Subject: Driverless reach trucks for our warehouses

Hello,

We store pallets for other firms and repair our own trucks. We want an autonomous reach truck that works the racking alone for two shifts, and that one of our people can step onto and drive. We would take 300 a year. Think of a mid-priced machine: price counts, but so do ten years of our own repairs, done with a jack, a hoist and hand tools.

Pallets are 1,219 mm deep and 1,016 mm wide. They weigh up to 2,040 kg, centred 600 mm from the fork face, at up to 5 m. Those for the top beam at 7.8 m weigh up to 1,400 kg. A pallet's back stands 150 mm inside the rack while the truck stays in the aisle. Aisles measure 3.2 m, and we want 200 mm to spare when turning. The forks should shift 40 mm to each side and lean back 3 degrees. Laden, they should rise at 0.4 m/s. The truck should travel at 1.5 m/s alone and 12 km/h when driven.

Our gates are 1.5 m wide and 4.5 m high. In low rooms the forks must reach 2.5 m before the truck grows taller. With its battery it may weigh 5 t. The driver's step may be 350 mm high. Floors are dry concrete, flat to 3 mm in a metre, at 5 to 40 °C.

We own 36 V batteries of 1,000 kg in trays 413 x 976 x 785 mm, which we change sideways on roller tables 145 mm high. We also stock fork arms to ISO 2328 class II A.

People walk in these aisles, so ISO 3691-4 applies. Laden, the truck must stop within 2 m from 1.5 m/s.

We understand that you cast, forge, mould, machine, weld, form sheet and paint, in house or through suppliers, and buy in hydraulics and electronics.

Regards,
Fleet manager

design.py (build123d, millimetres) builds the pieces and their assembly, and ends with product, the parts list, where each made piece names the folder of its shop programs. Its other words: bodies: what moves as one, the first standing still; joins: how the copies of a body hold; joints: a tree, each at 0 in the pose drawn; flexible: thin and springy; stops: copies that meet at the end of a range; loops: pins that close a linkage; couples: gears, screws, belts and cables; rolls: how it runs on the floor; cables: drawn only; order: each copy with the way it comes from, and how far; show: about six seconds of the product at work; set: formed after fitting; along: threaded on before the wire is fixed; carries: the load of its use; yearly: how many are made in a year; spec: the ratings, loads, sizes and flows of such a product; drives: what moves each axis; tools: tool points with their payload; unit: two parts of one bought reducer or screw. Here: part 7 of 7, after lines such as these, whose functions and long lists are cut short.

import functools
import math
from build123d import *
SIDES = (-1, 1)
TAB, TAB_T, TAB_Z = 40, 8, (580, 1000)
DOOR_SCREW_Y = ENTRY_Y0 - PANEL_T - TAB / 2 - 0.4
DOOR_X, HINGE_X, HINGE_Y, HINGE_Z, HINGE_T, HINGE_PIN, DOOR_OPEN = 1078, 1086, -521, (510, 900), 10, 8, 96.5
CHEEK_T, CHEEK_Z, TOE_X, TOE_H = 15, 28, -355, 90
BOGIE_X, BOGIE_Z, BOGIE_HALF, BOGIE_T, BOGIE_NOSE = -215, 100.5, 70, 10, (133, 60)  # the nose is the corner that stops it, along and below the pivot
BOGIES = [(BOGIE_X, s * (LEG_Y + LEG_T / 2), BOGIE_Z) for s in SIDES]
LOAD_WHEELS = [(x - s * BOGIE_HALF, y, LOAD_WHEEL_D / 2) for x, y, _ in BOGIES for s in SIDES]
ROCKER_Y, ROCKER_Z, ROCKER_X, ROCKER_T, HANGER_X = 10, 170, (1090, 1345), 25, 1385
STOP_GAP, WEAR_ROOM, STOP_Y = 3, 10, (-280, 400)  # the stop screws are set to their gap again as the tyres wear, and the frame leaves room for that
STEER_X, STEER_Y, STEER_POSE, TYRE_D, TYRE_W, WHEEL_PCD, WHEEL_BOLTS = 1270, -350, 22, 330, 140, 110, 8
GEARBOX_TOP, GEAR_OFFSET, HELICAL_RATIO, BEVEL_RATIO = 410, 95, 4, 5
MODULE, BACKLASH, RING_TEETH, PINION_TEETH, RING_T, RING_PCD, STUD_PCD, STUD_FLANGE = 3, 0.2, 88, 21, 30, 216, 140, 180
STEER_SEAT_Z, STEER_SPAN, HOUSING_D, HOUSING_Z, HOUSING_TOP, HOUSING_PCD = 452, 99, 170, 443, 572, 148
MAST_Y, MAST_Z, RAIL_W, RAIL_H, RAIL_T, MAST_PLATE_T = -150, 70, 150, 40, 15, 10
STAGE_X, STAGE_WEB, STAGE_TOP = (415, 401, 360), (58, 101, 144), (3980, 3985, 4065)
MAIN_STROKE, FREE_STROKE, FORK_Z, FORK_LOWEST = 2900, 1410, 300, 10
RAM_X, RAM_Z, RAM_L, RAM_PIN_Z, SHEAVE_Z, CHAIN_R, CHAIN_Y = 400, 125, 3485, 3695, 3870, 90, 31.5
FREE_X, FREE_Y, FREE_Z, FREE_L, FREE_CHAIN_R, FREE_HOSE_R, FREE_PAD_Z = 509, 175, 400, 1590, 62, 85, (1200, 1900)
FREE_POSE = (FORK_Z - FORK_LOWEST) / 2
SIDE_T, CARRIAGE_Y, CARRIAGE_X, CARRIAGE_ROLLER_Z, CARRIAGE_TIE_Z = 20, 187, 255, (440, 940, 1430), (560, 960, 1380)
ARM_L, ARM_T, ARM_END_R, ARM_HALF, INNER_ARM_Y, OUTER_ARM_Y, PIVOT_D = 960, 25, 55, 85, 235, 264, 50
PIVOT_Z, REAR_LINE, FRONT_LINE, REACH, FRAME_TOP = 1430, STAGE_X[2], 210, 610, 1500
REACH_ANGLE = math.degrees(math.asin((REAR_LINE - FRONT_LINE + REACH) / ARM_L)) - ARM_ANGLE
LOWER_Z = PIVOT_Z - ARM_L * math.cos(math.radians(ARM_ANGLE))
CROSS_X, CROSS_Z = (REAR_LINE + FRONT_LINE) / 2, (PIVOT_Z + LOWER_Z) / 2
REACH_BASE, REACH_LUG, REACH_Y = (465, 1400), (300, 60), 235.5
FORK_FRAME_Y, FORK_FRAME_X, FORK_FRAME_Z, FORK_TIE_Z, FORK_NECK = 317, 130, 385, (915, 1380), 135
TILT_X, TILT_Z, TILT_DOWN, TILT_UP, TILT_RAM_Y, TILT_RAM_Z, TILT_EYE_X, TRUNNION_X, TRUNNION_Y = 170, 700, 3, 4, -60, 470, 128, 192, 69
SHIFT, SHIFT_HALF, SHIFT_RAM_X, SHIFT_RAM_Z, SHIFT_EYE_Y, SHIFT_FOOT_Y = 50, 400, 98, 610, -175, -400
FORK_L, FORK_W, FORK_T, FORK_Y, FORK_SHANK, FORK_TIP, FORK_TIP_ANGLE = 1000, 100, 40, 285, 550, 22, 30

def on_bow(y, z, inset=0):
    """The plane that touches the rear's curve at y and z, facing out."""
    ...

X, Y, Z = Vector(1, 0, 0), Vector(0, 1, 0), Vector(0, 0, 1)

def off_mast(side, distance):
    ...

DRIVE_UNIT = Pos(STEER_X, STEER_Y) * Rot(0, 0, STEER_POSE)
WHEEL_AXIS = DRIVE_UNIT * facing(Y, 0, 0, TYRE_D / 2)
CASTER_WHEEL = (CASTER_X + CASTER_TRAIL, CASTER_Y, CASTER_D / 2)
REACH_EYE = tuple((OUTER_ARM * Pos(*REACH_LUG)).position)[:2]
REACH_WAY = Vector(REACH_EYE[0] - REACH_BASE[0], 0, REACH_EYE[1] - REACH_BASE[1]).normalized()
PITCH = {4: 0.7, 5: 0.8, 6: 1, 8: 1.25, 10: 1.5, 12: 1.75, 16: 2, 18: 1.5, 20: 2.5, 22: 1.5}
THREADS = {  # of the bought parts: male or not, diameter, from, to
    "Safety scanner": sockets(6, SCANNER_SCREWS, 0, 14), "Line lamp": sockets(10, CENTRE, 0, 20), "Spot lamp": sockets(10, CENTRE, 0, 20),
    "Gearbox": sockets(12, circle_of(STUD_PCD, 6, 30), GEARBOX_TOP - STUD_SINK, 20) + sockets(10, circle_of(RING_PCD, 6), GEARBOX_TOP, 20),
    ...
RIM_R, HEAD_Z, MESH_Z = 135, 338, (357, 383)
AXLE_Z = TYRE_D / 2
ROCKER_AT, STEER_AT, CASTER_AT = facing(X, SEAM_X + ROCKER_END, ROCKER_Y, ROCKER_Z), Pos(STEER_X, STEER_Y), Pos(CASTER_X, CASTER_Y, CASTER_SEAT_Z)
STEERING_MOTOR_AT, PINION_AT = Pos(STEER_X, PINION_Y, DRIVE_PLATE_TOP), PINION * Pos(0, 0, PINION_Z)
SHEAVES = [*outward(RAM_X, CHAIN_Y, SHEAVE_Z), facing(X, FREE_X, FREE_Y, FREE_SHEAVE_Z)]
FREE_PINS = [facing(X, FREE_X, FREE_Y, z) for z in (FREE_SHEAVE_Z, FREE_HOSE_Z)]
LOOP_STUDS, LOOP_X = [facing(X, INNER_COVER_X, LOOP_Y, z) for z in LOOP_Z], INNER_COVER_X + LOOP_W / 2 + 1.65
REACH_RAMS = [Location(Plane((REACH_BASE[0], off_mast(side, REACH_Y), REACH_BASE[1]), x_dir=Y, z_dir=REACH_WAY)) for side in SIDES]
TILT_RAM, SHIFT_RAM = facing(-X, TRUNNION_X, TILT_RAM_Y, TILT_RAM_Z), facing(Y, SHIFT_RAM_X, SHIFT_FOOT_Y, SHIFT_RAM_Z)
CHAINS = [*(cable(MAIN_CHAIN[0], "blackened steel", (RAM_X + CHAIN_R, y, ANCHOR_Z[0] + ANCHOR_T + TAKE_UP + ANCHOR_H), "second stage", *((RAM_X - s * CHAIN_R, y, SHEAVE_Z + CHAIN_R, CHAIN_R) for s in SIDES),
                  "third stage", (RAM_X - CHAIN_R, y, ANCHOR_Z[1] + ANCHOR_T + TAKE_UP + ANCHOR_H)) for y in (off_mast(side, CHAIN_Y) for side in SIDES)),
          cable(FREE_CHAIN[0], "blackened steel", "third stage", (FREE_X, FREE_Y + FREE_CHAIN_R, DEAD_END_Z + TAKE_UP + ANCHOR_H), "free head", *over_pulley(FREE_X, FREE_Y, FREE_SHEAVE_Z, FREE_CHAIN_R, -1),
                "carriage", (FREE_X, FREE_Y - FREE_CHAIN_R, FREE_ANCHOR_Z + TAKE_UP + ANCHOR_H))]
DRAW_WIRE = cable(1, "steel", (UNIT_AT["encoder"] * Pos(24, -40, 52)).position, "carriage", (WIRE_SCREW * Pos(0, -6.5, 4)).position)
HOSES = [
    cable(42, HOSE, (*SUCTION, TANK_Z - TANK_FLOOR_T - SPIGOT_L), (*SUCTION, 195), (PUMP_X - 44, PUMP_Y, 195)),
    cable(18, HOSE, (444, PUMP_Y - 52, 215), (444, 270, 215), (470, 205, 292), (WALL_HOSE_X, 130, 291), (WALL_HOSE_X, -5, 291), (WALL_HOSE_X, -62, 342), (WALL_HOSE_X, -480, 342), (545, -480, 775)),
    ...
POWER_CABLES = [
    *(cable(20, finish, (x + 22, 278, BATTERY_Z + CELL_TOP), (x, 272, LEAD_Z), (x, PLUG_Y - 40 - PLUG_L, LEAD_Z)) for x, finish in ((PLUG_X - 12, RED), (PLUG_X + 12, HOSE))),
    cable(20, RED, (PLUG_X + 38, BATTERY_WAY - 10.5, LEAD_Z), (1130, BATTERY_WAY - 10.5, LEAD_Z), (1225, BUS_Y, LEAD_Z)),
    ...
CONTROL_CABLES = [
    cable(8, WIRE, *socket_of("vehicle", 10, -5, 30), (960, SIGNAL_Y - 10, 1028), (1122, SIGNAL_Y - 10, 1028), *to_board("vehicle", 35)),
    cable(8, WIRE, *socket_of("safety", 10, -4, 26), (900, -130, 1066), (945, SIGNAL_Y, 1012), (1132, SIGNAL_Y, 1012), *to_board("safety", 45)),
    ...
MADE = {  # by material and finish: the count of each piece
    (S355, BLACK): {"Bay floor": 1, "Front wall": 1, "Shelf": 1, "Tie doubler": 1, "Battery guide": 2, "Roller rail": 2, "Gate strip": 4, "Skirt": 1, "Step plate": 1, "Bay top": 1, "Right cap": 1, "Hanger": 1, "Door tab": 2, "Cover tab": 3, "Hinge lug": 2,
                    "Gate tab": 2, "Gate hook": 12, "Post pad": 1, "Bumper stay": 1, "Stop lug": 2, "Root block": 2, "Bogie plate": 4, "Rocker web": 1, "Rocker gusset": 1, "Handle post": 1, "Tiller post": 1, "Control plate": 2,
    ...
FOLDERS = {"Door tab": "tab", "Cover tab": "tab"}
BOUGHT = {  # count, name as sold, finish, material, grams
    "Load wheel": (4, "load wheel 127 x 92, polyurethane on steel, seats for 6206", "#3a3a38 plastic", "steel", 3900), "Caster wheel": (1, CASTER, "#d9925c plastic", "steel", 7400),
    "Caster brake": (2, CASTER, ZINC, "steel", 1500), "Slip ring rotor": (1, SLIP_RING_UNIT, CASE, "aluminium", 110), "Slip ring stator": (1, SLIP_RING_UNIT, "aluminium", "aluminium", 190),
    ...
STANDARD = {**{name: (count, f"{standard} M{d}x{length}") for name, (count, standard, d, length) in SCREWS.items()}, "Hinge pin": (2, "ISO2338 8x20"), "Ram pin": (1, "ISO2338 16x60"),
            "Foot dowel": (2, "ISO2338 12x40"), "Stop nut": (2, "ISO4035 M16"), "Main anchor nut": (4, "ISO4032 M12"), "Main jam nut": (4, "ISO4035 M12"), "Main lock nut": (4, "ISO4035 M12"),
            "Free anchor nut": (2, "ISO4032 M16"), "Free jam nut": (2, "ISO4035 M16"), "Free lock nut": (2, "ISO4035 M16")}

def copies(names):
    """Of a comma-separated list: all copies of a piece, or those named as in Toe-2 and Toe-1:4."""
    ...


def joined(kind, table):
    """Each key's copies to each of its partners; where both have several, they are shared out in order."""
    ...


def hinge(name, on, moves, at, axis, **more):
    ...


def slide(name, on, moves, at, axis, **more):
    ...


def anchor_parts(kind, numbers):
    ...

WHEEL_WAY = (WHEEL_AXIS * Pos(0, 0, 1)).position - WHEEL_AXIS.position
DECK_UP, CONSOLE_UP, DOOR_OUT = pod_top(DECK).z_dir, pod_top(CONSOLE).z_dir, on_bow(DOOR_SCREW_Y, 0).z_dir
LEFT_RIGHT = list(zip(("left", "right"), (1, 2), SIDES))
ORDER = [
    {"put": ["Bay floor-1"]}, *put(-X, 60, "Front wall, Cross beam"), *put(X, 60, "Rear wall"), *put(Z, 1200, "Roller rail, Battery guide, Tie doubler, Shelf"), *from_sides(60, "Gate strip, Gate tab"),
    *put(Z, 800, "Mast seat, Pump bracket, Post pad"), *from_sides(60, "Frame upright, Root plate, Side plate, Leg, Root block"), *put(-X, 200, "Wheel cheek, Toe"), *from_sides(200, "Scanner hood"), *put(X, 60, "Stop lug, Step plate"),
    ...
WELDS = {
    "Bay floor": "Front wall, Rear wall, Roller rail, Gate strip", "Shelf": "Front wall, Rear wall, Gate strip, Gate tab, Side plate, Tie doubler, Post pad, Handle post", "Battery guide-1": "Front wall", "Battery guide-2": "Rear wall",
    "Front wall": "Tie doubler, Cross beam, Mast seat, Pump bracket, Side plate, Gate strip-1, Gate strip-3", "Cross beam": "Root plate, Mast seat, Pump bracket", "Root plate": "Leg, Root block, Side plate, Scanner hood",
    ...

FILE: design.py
PRESSED = {
    "Load wheel": "Wheel bearing outer-1:8", "Caster wheel": "Wheel bearing outer-9:10", "Wheel bearing inner": "Wheel spacer", "Bogie plate": "Bogie bush",
    **{f"Bogie axle-{n}": f"Bogie plate-{2 * k - 1}:{2 * k}" for k in (1, 2) for n in (2 * k - 1, 2 * k)}, "Mast seat": "Foot dowel",
    "Rocker tube": "Rocker bush", "Caster housing": "Caster bearing cup", "Steer housing": "Steer bearing cup, Steer seal",
    "Roller stud": "Mast roller", "Roller stud-1:14": "Side roller", "Roller stud-15:18": "Thrust plug",
    "Ram head": "Ram pin", "Main sheave": "Sheave bearing outer-1:2", "Free sheave": "Sheave bearing outer-3", "Outer arm": "Pivot bush-1:2, Pivot bush-3:4", "Inner arm": "Pivot bush-5:6",
    "Fork side": "Tilt bush-1:2", "Tilt ram barrel": "Tilt bush-3:4", "Tilt ram rod": "Eye bush", "Front post": "Post plug"}

BODIES = {
    "frame": "Bay floor", "door": "Door, Door lug", **{f"door screw {k}": f"Door screw-{k}" for k in (1, 2)},
    "rocker": "Rocker plate, Rocker web, Rocker gusset, Rocker tube, Rocker bush, Drive plate, Caster plate, Caster housing, Caster bearing cup, Steer housing, Steer bearing cup, Steer seal, Motor adapter, Adapter screw, Traction motor, "
              "Traction motor screw, Brake, Brake screw, Steering motor, Steering motor screw, Slip ring stator, Slip ring screw",
    "drive unit": "Gearbox, Steer stud, Stud screw, Ring gear, Ring gear screw, Steer bearing cone, Clamp ring, Clamp screw",
    "drive wheel": "Gearbox axle, Drive wheel, Drive tyre, Wheel bolt", "countershaft": "Gearbox countershaft", "traction rotor": "Traction rotor, Gearbox pinion",
    "steer pinion": "Steering shaft, Pinion key, Steer pinion, Pinion screw",
    "caster fork": "Caster stem, Caster crown, Caster cheek, Caster bearing cone, Caster cap, Caster screw, Wheel axle, Wheel spacer-9:10, Wheel bearing inner-9:10, Axle screw, Caster brake, Caster brake screw, Slip ring rotor, Rotor screw",
    **{f"{side} bogie": f"Bogie plate-{two}, Bogie bush-{two}, Bogie axle-{two}, Wheel spacer-{four}, Wheel bearing inner-{four}" for side, two, four in (("left", "1:2", "1:4"), ("right", "3:4", "5:8"))},
    "caster wheel": "Caster wheel, Wheel bearing outer-9:10", **{f"load wheel {k}": f"Load wheel-{k}, Wheel bearing outer-{2 * k - 1}:{2 * k}" for k in range(1, 5)},
    "second stage": "Left middle rail, Right middle rail, Middle front, Middle cover, Loop stud, Circlip-7:8, Roller stud-1:4, Mast roller-1:4, Side roller-1:4, Crosshead, Crosshead screw, Ram head screw, Ram head, Ram pin, Main ram rod, "
                    "Main sheave pin, Sheave bearing inner-1:2, Sheave spacer, Sheave shim-1:2, Circlip-1:2",
    **{f"{side} sheave": f"Main sheave-{k}, Sheave bearing outer-{k}" for side, k, _ in LEFT_RIGHT}, "loop pulley": "Loop pulley", "line pulley": "Line pulley",
    "third stage": "Left outer rail, Right outer rail, Carriage stop screw, Outer front, Outer anchor bar, Outer cover, Hose guard, Ram bracket, Roller stud-5:8, Mast roller-5:8, Side roller-5:8, Free ram barrel, Free ram screw, "
                   f"{anchor_parts('Main', '3:4')}, {anchor_parts('Free', 1)}",
    "free head": "Free ram rod, Free head base, Free head cheek, Free head screw, Free sheave pin, Sheave bearing inner-3, Free spacer, Sheave shim-3:8, Circlip-3:6", "free sheave": "Free sheave, Sheave bearing outer-3", "hose pulley": "Free hose pulley",
    "carriage": "Carriage side, Carriage tie, Switch tie, Reach switch, Reach switch screw, Buffer tie, Reach buffer, Carriage rib, Stud doubler, Track bar-1:4, Roller stud-9:14, Mast roller-9:14, Side roller-9:14, Chain lug, Selector valve-1, Carriage valve screw, "
                f"Top stud, Pivot shim-1:4, Pivot cap-1:2, Cap screw-1:6, Ram stud, Eye circlip-1:2, Wire screw, {anchor_parts('Free', 2)}",
    **{f"{side} arm": f"Outer arm-{k}, Pivot bush-{k}, Pivot bush-{k + 2}, Roller stud-{k + 16}, Mast roller-{k + 16}, Thrust plug-{k + 2}, Ram boss-{k}, Reach pin-{k}, Eye circlip-{k + 2}" for side, k, _ in LEFT_RIGHT},
    **{f"{side} reach {part}": f"Reach ram {part}-{k}" for side, k, _ in LEFT_RIGHT for part in ("barrel", "rod")},
    "inner arms": "Inner arm, Arm tie, Centre stud, Pivot shim-5:8, Pivot cap-3:4, Cap screw-7:12, Pivot bush-5:6, Roller stud-15:16, Mast roller-15:16, Thrust plug-1:2",
    "fork carriage": "Fork side, Fork top tie, Fork middle tie, Fork bottom tie, Fork upright, Track bar-5:8, Fork pivot pin, Pivot pin screw, Pivot shim-9:10, Tilt bush-1:2, Selector valve-2, Fork valve screw, Fork module, Module screw, "
                     "Tilt pin-3:4, Tilt pin screw-9:16, Tilt shim-3:4, Work lamp, Signal lamp",
    "tilt barrel": "Tilt ram barrel, Tilt bush-3:4", "tilt rod": "Tilt ram rod, Eye bush", "shift rod": "Shift ram rod",
    "tilt plate": "Tilt plate, Tilt lug, Tilt ear, Tilt pin-1:2, Tilt pin screw-1:8, Tilt shim-1:2, Tilt eye pin, Eye circlip-6, Slide pad, Pad screw, Shift ram barrel, Shift ram screw",
    "forks": "Shift plate, Slide hook, Slide keeper, Shift stud, Shift stud screw, Eye circlip-5, Pallet camera, Camera screw, Fork, Fork latch, Backrest hoop, Backrest bar, Backrest slat, Hoop screw, Sensor bracket, "
             "Bracket screw, Load sensor, Sensor screw"}

ROCK = [-math.copysign(math.degrees(STOP_GAP / (abs(y - ROCKER_Y) + 8)), ROCKER_Y - y) for y in STOP_Y]  # until the gap at either stop screw is shut
BOGIE_ROCK = math.degrees(math.atan2(*BOGIE_NOSE[::-1]) - math.acos((BOGIE_X - TOE_X) / math.hypot(*BOGIE_NOSE)))
SCREW_OUT = 3600  # ten turns free a door screw
STEER_RATIO, PAYLOAD_KG, LOAD_CENTRE, RUN = RING_TEETH / PINION_TEETH, 2040, 600, 600
LOAD_AT = [-LOAD_CENTRE, 0, FORK_Z + FORK_T]

product = {
    "name": "Autonomous reach truck",
    "yearly": 300,
    "pieces": {**{name: {"folder": FOLDERS.get(name, name.lower().replace(" ", "_")), "material": material, "finish": finish} for (material, finish), names in MADE.items() for name in names},
               **{name: {"bought": sold} for name, (_, sold) in STANDARD.items()},
               **{name: {"bought": sold, "finish": finish, "material": material, "grams": grams, "threads": [{"male": male, "d": d, "pitch": 1 if name == "Stop switch" else PITCH[d], "from": list(a), "to": list(b)} for male, d, a, b in THREADS.get(name, ())],
                         **({"flexible": True} if "circlip" in sold else {"set": True} if "split pin" in sold else {})}
                  for name, (_, sold, finish, material, grams) in BOUGHT.items()}},
    "bodies": {body: copies(names) for body, names in BODIES.items()},
    # Mast rollers and bay rollers turn on their own bearings; each is one solid that stands with its stud or rail
    "joins": [*joined("weld", WELDS), *joined("press", PRESSED), *joined("glue", {"Right wall": "Backrest", "Deck": "Armrest", "Step plate": "Floor mat"}),
              *joined("rests", {"Battery tray": "Bay roller", "Roller rail-1": "Bay roller", "Roller rail-2": "Bay roller"}),
              *joined("snap", {"Main sheave pin": "Circlip-1:2", "Free sheave pin": "Circlip-3:6", "Loop stud": "Circlip-7:8", "Tilt eye pin": "Eye circlip-6",
                               "Ram stud": "Eye circlip-1:2", "Reach pin": "Eye circlip-3:4", "Shift stud": "Eye circlip-5"})],
    "joints": [
        hinge("articulation", "frame", "rocker", ROCKER_AT.position, X, range=ROCK, holds_by="load"),  # the floor holds it and the bogies, and rocks them where it is uneven
        *(hinge(f"{side} bogie", "frame", f"{side} bogie", BOGIES[k - 1], Y, range=[-BOGIE_ROCK, BOGIE_ROCK], holds_by="load") for side, k, _ in LEFT_RIGHT),
        *({**hinge(f"door screw {k}", "frame", f"door screw {k}", on_bow(DOOR_SCREW_Y, z).origin, DOOR_OUT, range=[0, SCREW_OUT], pitch=PITCH[8], comes_out=True), "type": "screw"} for k, z in enumerate(TAB_Z, 1)),
        hinge("door", "frame", "door", (HINGE_X, HINGE_Y, HINGE_Z[0] + HINGE_T), Z, range=[-DOOR_OPEN, 0], after={f"door screw {k}": SCREW_OUT for k in (1, 2)}),
        hinge("steer", "rocker", "drive unit", (STEER_X, STEER_Y, STEER_SEAT_Z), Z, range=[-90 - STEER_POSE, 90 - STEER_POSE]),
        hinge("steer pinion", "rocker", "steer pinion", PINION_AT.position, Z),
        hinge("drive", "drive unit", "drive wheel", WHEEL_AXIS.position, WHEEL_WAY),
        hinge("countershaft", "drive unit", "countershaft", (DRIVE_UNIT * Pos(0, GEAR_OFFSET, HEAD_Z)).position, Z),
        hinge("traction rotor", "drive unit", "traction rotor", (STEER_X, STEER_Y, GEARBOX_TOP), Z),
        hinge("caster swivel", "rocker", "caster fork", CASTER_AT.position, Z),
        hinge("caster wheel", "caster fork", "caster wheel", CASTER_WHEEL, Y),
        *(hinge(f"load wheel {k}", "left bogie" if at[1] < 0 else "right bogie", f"load wheel {k}", at, Y) for k, at in enumerate(LOAD_WHEELS, 1)),
        slide("main lift", "frame", "second stage", (RAM_X, MAST_Y, RAM_Z), Z, range=[0, MAIN_STROKE]),
        slide("third stage", "second stage", "third stage", (STAGE_X[1], MAST_Y, RAM_Z), Z, range=[0, MAIN_STROKE]),
        *(hinge(f"{side} sheave", "second stage", f"{side} sheave", SHEAVES[k - 1].position, Y) for side, k, _ in LEFT_RIGHT),
        *(hinge(name, "second stage", name, stud_at.position, X) for name, stud_at in zip(("loop pulley", "line pulley"), LOOP_STUDS)),
        slide("free lift", "third stage", "free head", (FREE_X, FREE_Y, FREE_Z), Z, range=[-FREE_POSE, FREE_STROKE - FREE_POSE]),
        hinge("free sheave", "free head", "free sheave", FREE_PINS[0].position, X),
        hinge("hose pulley", "free head", "hose pulley", FREE_PINS[1].position, X),
        slide("carriage", "third stage", "carriage", (REAR_LINE, MAST_Y, CARRIAGE_ROLLER_Z[1]), Z, range=[-2 * FREE_POSE, 2 * (FREE_STROKE - FREE_POSE)]),
        hinge("reach", "carriage", "left arm", (REAR_LINE, off_mast(-1, OUTER_ARM_Y), PIVOT_Z), Y, range=[0, REACH_ANGLE]),
        hinge("right arm", "carriage", "right arm", (REAR_LINE, off_mast(1, OUTER_ARM_Y), PIVOT_Z), Y),
        hinge("scissors", "left arm", "inner arms", (CROSS_X, off_mast(-1, OUTER_ARM_Y), CROSS_Z), Y),
        hinge("fork carriage", "inner arms", "fork carriage", (FRONT_LINE, MAST_Y, PIVOT_Z), Y),
        *(hinge(f"{side} reach barrel", "carriage", f"{side} reach barrel", REACH_RAMS[k - 1].position, Y) for side, k, _ in LEFT_RIGHT),
        *(slide(f"{side} reach rod", f"{side} reach barrel", f"{side} reach rod", REACH_RAMS[k - 1].position, REACH_WAY) for side, k, _ in LEFT_RIGHT),
        hinge("tilt", "fork carriage", "tilt plate", (TILT_X, MAST_Y, TILT_Z), Y, range=[-TILT_DOWN, TILT_UP]),
        hinge("tilt barrel", "fork carriage", "tilt barrel", TILT_RAM.position, Y),
        slide("tilt rod", "tilt barrel", "tilt rod", TILT_RAM.position, -X),
        slide("shift rod", "tilt plate", "shift rod", SHIFT_RAM.position, Y),
        slide("sideshift", "tilt plate", "forks", SHIFT_RAM.position, Y, range=[-SHIFT, SHIFT])],
    "stops": [{"joint": "articulation", "at": ROCK[0], "between": ["Drive plate-1", "Stop screw-1"]}, {"joint": "articulation", "at": ROCK[1], "between": ["Rocker plate-1", "Stop screw-2"]},
              *({"joint": f"{side} bogie", "at": s * BOGIE_ROCK, "between": [f"Bogie plate-{2 * k}", f"{stop}-{k}"]} for side, k, _ in LEFT_RIGHT for s, stop in zip(SIDES, ("Leg", "Toe"))),
              {"joint": "reach", "at": 0, "between": ["Fork upright-1", "Reach buffer-1"]},
              {"joint": "door", "at": 0, "between": ["Door-1", "Door tab-1"]}, {"joint": "door", "at": -DOOR_OPEN, "between": ["Door-1", "Hinge lug-1"]},
              *({"joint": joint, "at": at, "between": [f"{ram} ram rod-1", f"{ram} ram barrel-1"]}
                for joint, ram, ends in (("main lift", "Main", (0, MAIN_STROKE)), ("free lift", "Free", (-FREE_POSE, FREE_STROKE - FREE_POSE)), ("sideshift", "Shift", (-SHIFT, SHIFT)),
                                         ("tilt", "Tilt", (-TILT_DOWN, TILT_UP)), ("reach", "Reach", (REACH_ANGLE,))) for at in ends)],
    "loops": [{"between": ["carriage", "inner arms"], "type": "slot", "at": [REAR_LINE, MAST_Y, LOWER_Z], "axis": list(Y), "along": list(Z)},
              {"between": ["fork carriage", "left arm"], "type": "slot", "at": [FRONT_LINE, off_mast(-1, FORK_FRAME_Y - 12), LOWER_Z], "axis": list(Y), "along": list(Z)},
              {"between": ["right arm", "inner arms"], "at": [CROSS_X, off_mast(1, OUTER_ARM_Y), CROSS_Z], "axis": list(Y)},
              *({"between": [f"{side} reach rod", f"{side} arm"], "at": [REACH_EYE[0], off_mast(s, REACH_Y), REACH_EYE[1]], "axis": list(Y)} for side, _, s in LEFT_RIGHT),
              {"between": ["tilt rod", "tilt plate"], "at": [TILT_EYE_X, TILT_RAM_Y, TILT_RAM_Z], "axis": list(Y)},
              {"between": ["shift rod", "forks"], "at": [SHIFT_RAM_X, SHIFT_EYE_Y, SHIFT_RAM_Z], "axis": list(X)}],
    # Sheaves and pulleys are turned by their chains and hoses, and are not coupled here
    "couples": [{"follows": "steer pinion", "drive": "steer", "ratio": -STEER_RATIO, "between": ["Steer pinion-1", "Ring gear-1"]},
                {"follows": "countershaft", "drive": "drive", "ratio": BEVEL_RATIO, "between": ["Gearbox countershaft-1", "Gearbox axle-1"], "unit": True},
                {"follows": "traction rotor", "drive": "countershaft", "ratio": -HELICAL_RATIO, "between": ["Gearbox pinion-1", "Gearbox countershaft-1"], "unit": True},
                {"follows": "third stage", "drive": "main lift", "ratio": 1, "cable": True}, {"follows": "carriage", "drive": "free lift", "ratio": 2, "cable": True}],
    "rolls": {"along": list(-X), "wheels": [["caster wheel", "Caster wheel-1"], *([f"load wheel {k}", f"Load wheel-{k}"] for k in range(1, 5))]},
    # Rams are rated at 180 bar: lift and tilt pushing, reach and sideshift pulling. Reach is that of both rams, of which one is named; a ram's brake is its holding valve
    "drives": [{"joint": "drive", "by": ["Traction motor-1", "Traction rotor-1"], "rated": 320, "peak": 1140, "speed": 1167, "brake": True, "with": "steer"},
               {"joint": "steer", "by": ["Steering motor-1", "Steering shaft-1"], "rated": 440, "peak": 880, "speed": 72},
               {"joint": "main lift", "by": ["Main ram barrel-1", "Main ram rod-1"], "rated": 79500, "peak": 88000, "speed": 200, "brake": True},
               {"joint": "free lift", "by": ["Free ram barrel-1", "Free ram rod-1"], "rated": 69000, "peak": 77000, "speed": 200, "brake": True},
               {"joint": "reach", "by": ["Reach ram barrel-1", "Reach ram rod-1"], "rated": 2800, "peak": 3100, "speed": 11, "brake": True},
               {"joint": "tilt", "by": ["Tilt ram barrel-1", "Tilt ram rod-1"], "rated": 20800, "peak": 23100, "speed": 2, "brake": True},
               {"joint": "sideshift", "by": ["Shift ram barrel-1", "Shift ram rod-1"], "rated": 38200, "peak": 42400, "speed": 50, "brake": True}],
    "tools": [{"on": "Fork-1", "at": LOAD_AT, "payload_kg": PAYLOAD_KG}],
    # 36 V rail: the battery (930 Ah), its 640 A connector, the 630 A fuse and the 800 A line contactor feed the pump inverter over 150 mm2 leads. Behind the contactor, the 250 A fuse and 50 mm2 leads feed the
    #   traction inverter and the steering module (70 A peak, with its own fuse). Each gives three phases to its motor and reads its encoder: traction 4.5 kW, 380 A peak in the phases and 200 A from the battery;
    #   pump 20 kW, 620 A peak; steering 0.7 kW, 50 A peak. The inverters share a limit of 640 A over CAN: the pump slows while the truck travels.
    # Key circuit: the 10 A fuse ahead of the contactor feeds the key switch (off, manual, automatic). On, it enables the converter and feeds the three drives' key inputs, through which they charge their
    #   capacitors; the contactor closes once they report 90% of the battery's voltage, and they stay charged through a stop. Off, nothing draws current.
    # 24 V rail: the converter (20 A), fed through the 30 A fuse ahead of the contactor, feeds the distribution board, which switches contactor coil, brakes (the caster's through its slip ring), horn and fan.
    #   Its fuses: vehicle module 5 A, valves 7.5 A, safety controller 3 A, stop circuit 7.5 A, roof 7.5 A, the rest 5 A. The supply comes in on a Mega-Fit plug (23 A a pin), and the CAN pair has a suppressor at each plug.
    #   The vehicle module reads the handle and drives beacon and manifold, and by the mast cable the selector valves, fork module, lamps, pallet camera and the rams' position sensors.
    #   The computer feeds radio, ceiling camera, terminal, status, line and spot lamps. All talk over CAN.
    # Stop circuit: the safety controller reads a stop button on each side, the key's mode contacts, reset button, scanners, pedals, entry switch, gate switches, stop switches, reach switch (by a cable of its own over the mast), the brake's,
    #   steering and height encoders, the load-pressure sensor and the contactor's mirror contact. It has two channels, each with its own relays, cable and plug. The first opens the supply of contactor coil,
    #   brakes and valve solenoids and one torque-off input of the inverters; the second opens their returns and the other input. Either alone cuts the drives, sets the brakes and lets the valves spring shut;
    #   the controller tests both, and closes them again only on reset.
    #   It picks the scanners' fields by speed and steering angle. With no driver it trips over 1.5 m/s, from which the laden truck stops in less than 2 m of the 3.6 m that are watched beyond the fork tips.
    #   With a driver the scanners stop the truck too, and it is held to 12 km/h power unit first and to 7.5 km/h forks first.
    #   A stop switch opens with 0.5 mm of its gap left; once it has been open for a second, the truck is held to 0.3 m/s.
    #   With or without a driver, the controller trips over 0.3 m/s with the main lift raised, the reach off its switch or the forks less than 300 up, where they block the scanners' beams, and stops the lift at the capacity chart: 2040 kg to a fork height of 5500, falling evenly to 1500 kg at 8630, which stands on a 4% slope.
    # Brakes: drive wheel and caster are both braked. Laden, the truck stops in 3.6 m from 12 km/h power unit first (ISO 6292 allows 4.4); forks first it would take 3.5 m from 10 km/h (3.6 allowed), and the scanners' range holds it to 7.5 km/h.
    # Oil: the tank holds 31 l, of which the lift rams take 18; 200 mm stay over the outlet. The pump (55 l/min, 180 bar rated, 200 peak) feeds the manifold, which raises the free lift and then the main lift,
    #   and returns through the filter, under the oil and behind the baffle. Its auxiliary valve feeds a pair of hoses to the carriage, where one selector picks reach and the next tilt or sideshift.
    "cables": [*CHAINS, DRAW_WIRE, *HOSES, *POWER_CABLES, *CONTROL_CABLES],
    "order": ORDER,
    "show": [{"move": {"steer": -STEER_POSE}, "seconds": 0.6}, {"move": {"roll": RUN, "drive": -math.degrees(RUN / AXLE_Z), "free lift": 600}, "seconds": 1.2}, {"move": {"reach": REACH_ANGLE, "sideshift": SHIFT}, "seconds": 1.2},
             {"move": {"free lift": FREE_STROKE - FREE_POSE, "tilt": TILT_UP}, "seconds": 1}, {"move": {"reach": 0, "sideshift": 0, "main lift": 1500}, "seconds": 1.4}, {"move": {"steer": 45}, "seconds": 0.6}],
    "carries": [{"on": ["Fork-1", "Fork-2"], "newtons": PAYLOAD_KG * 9.81}],
    "spec": {"grams": 4300000, "volts": 36},
}
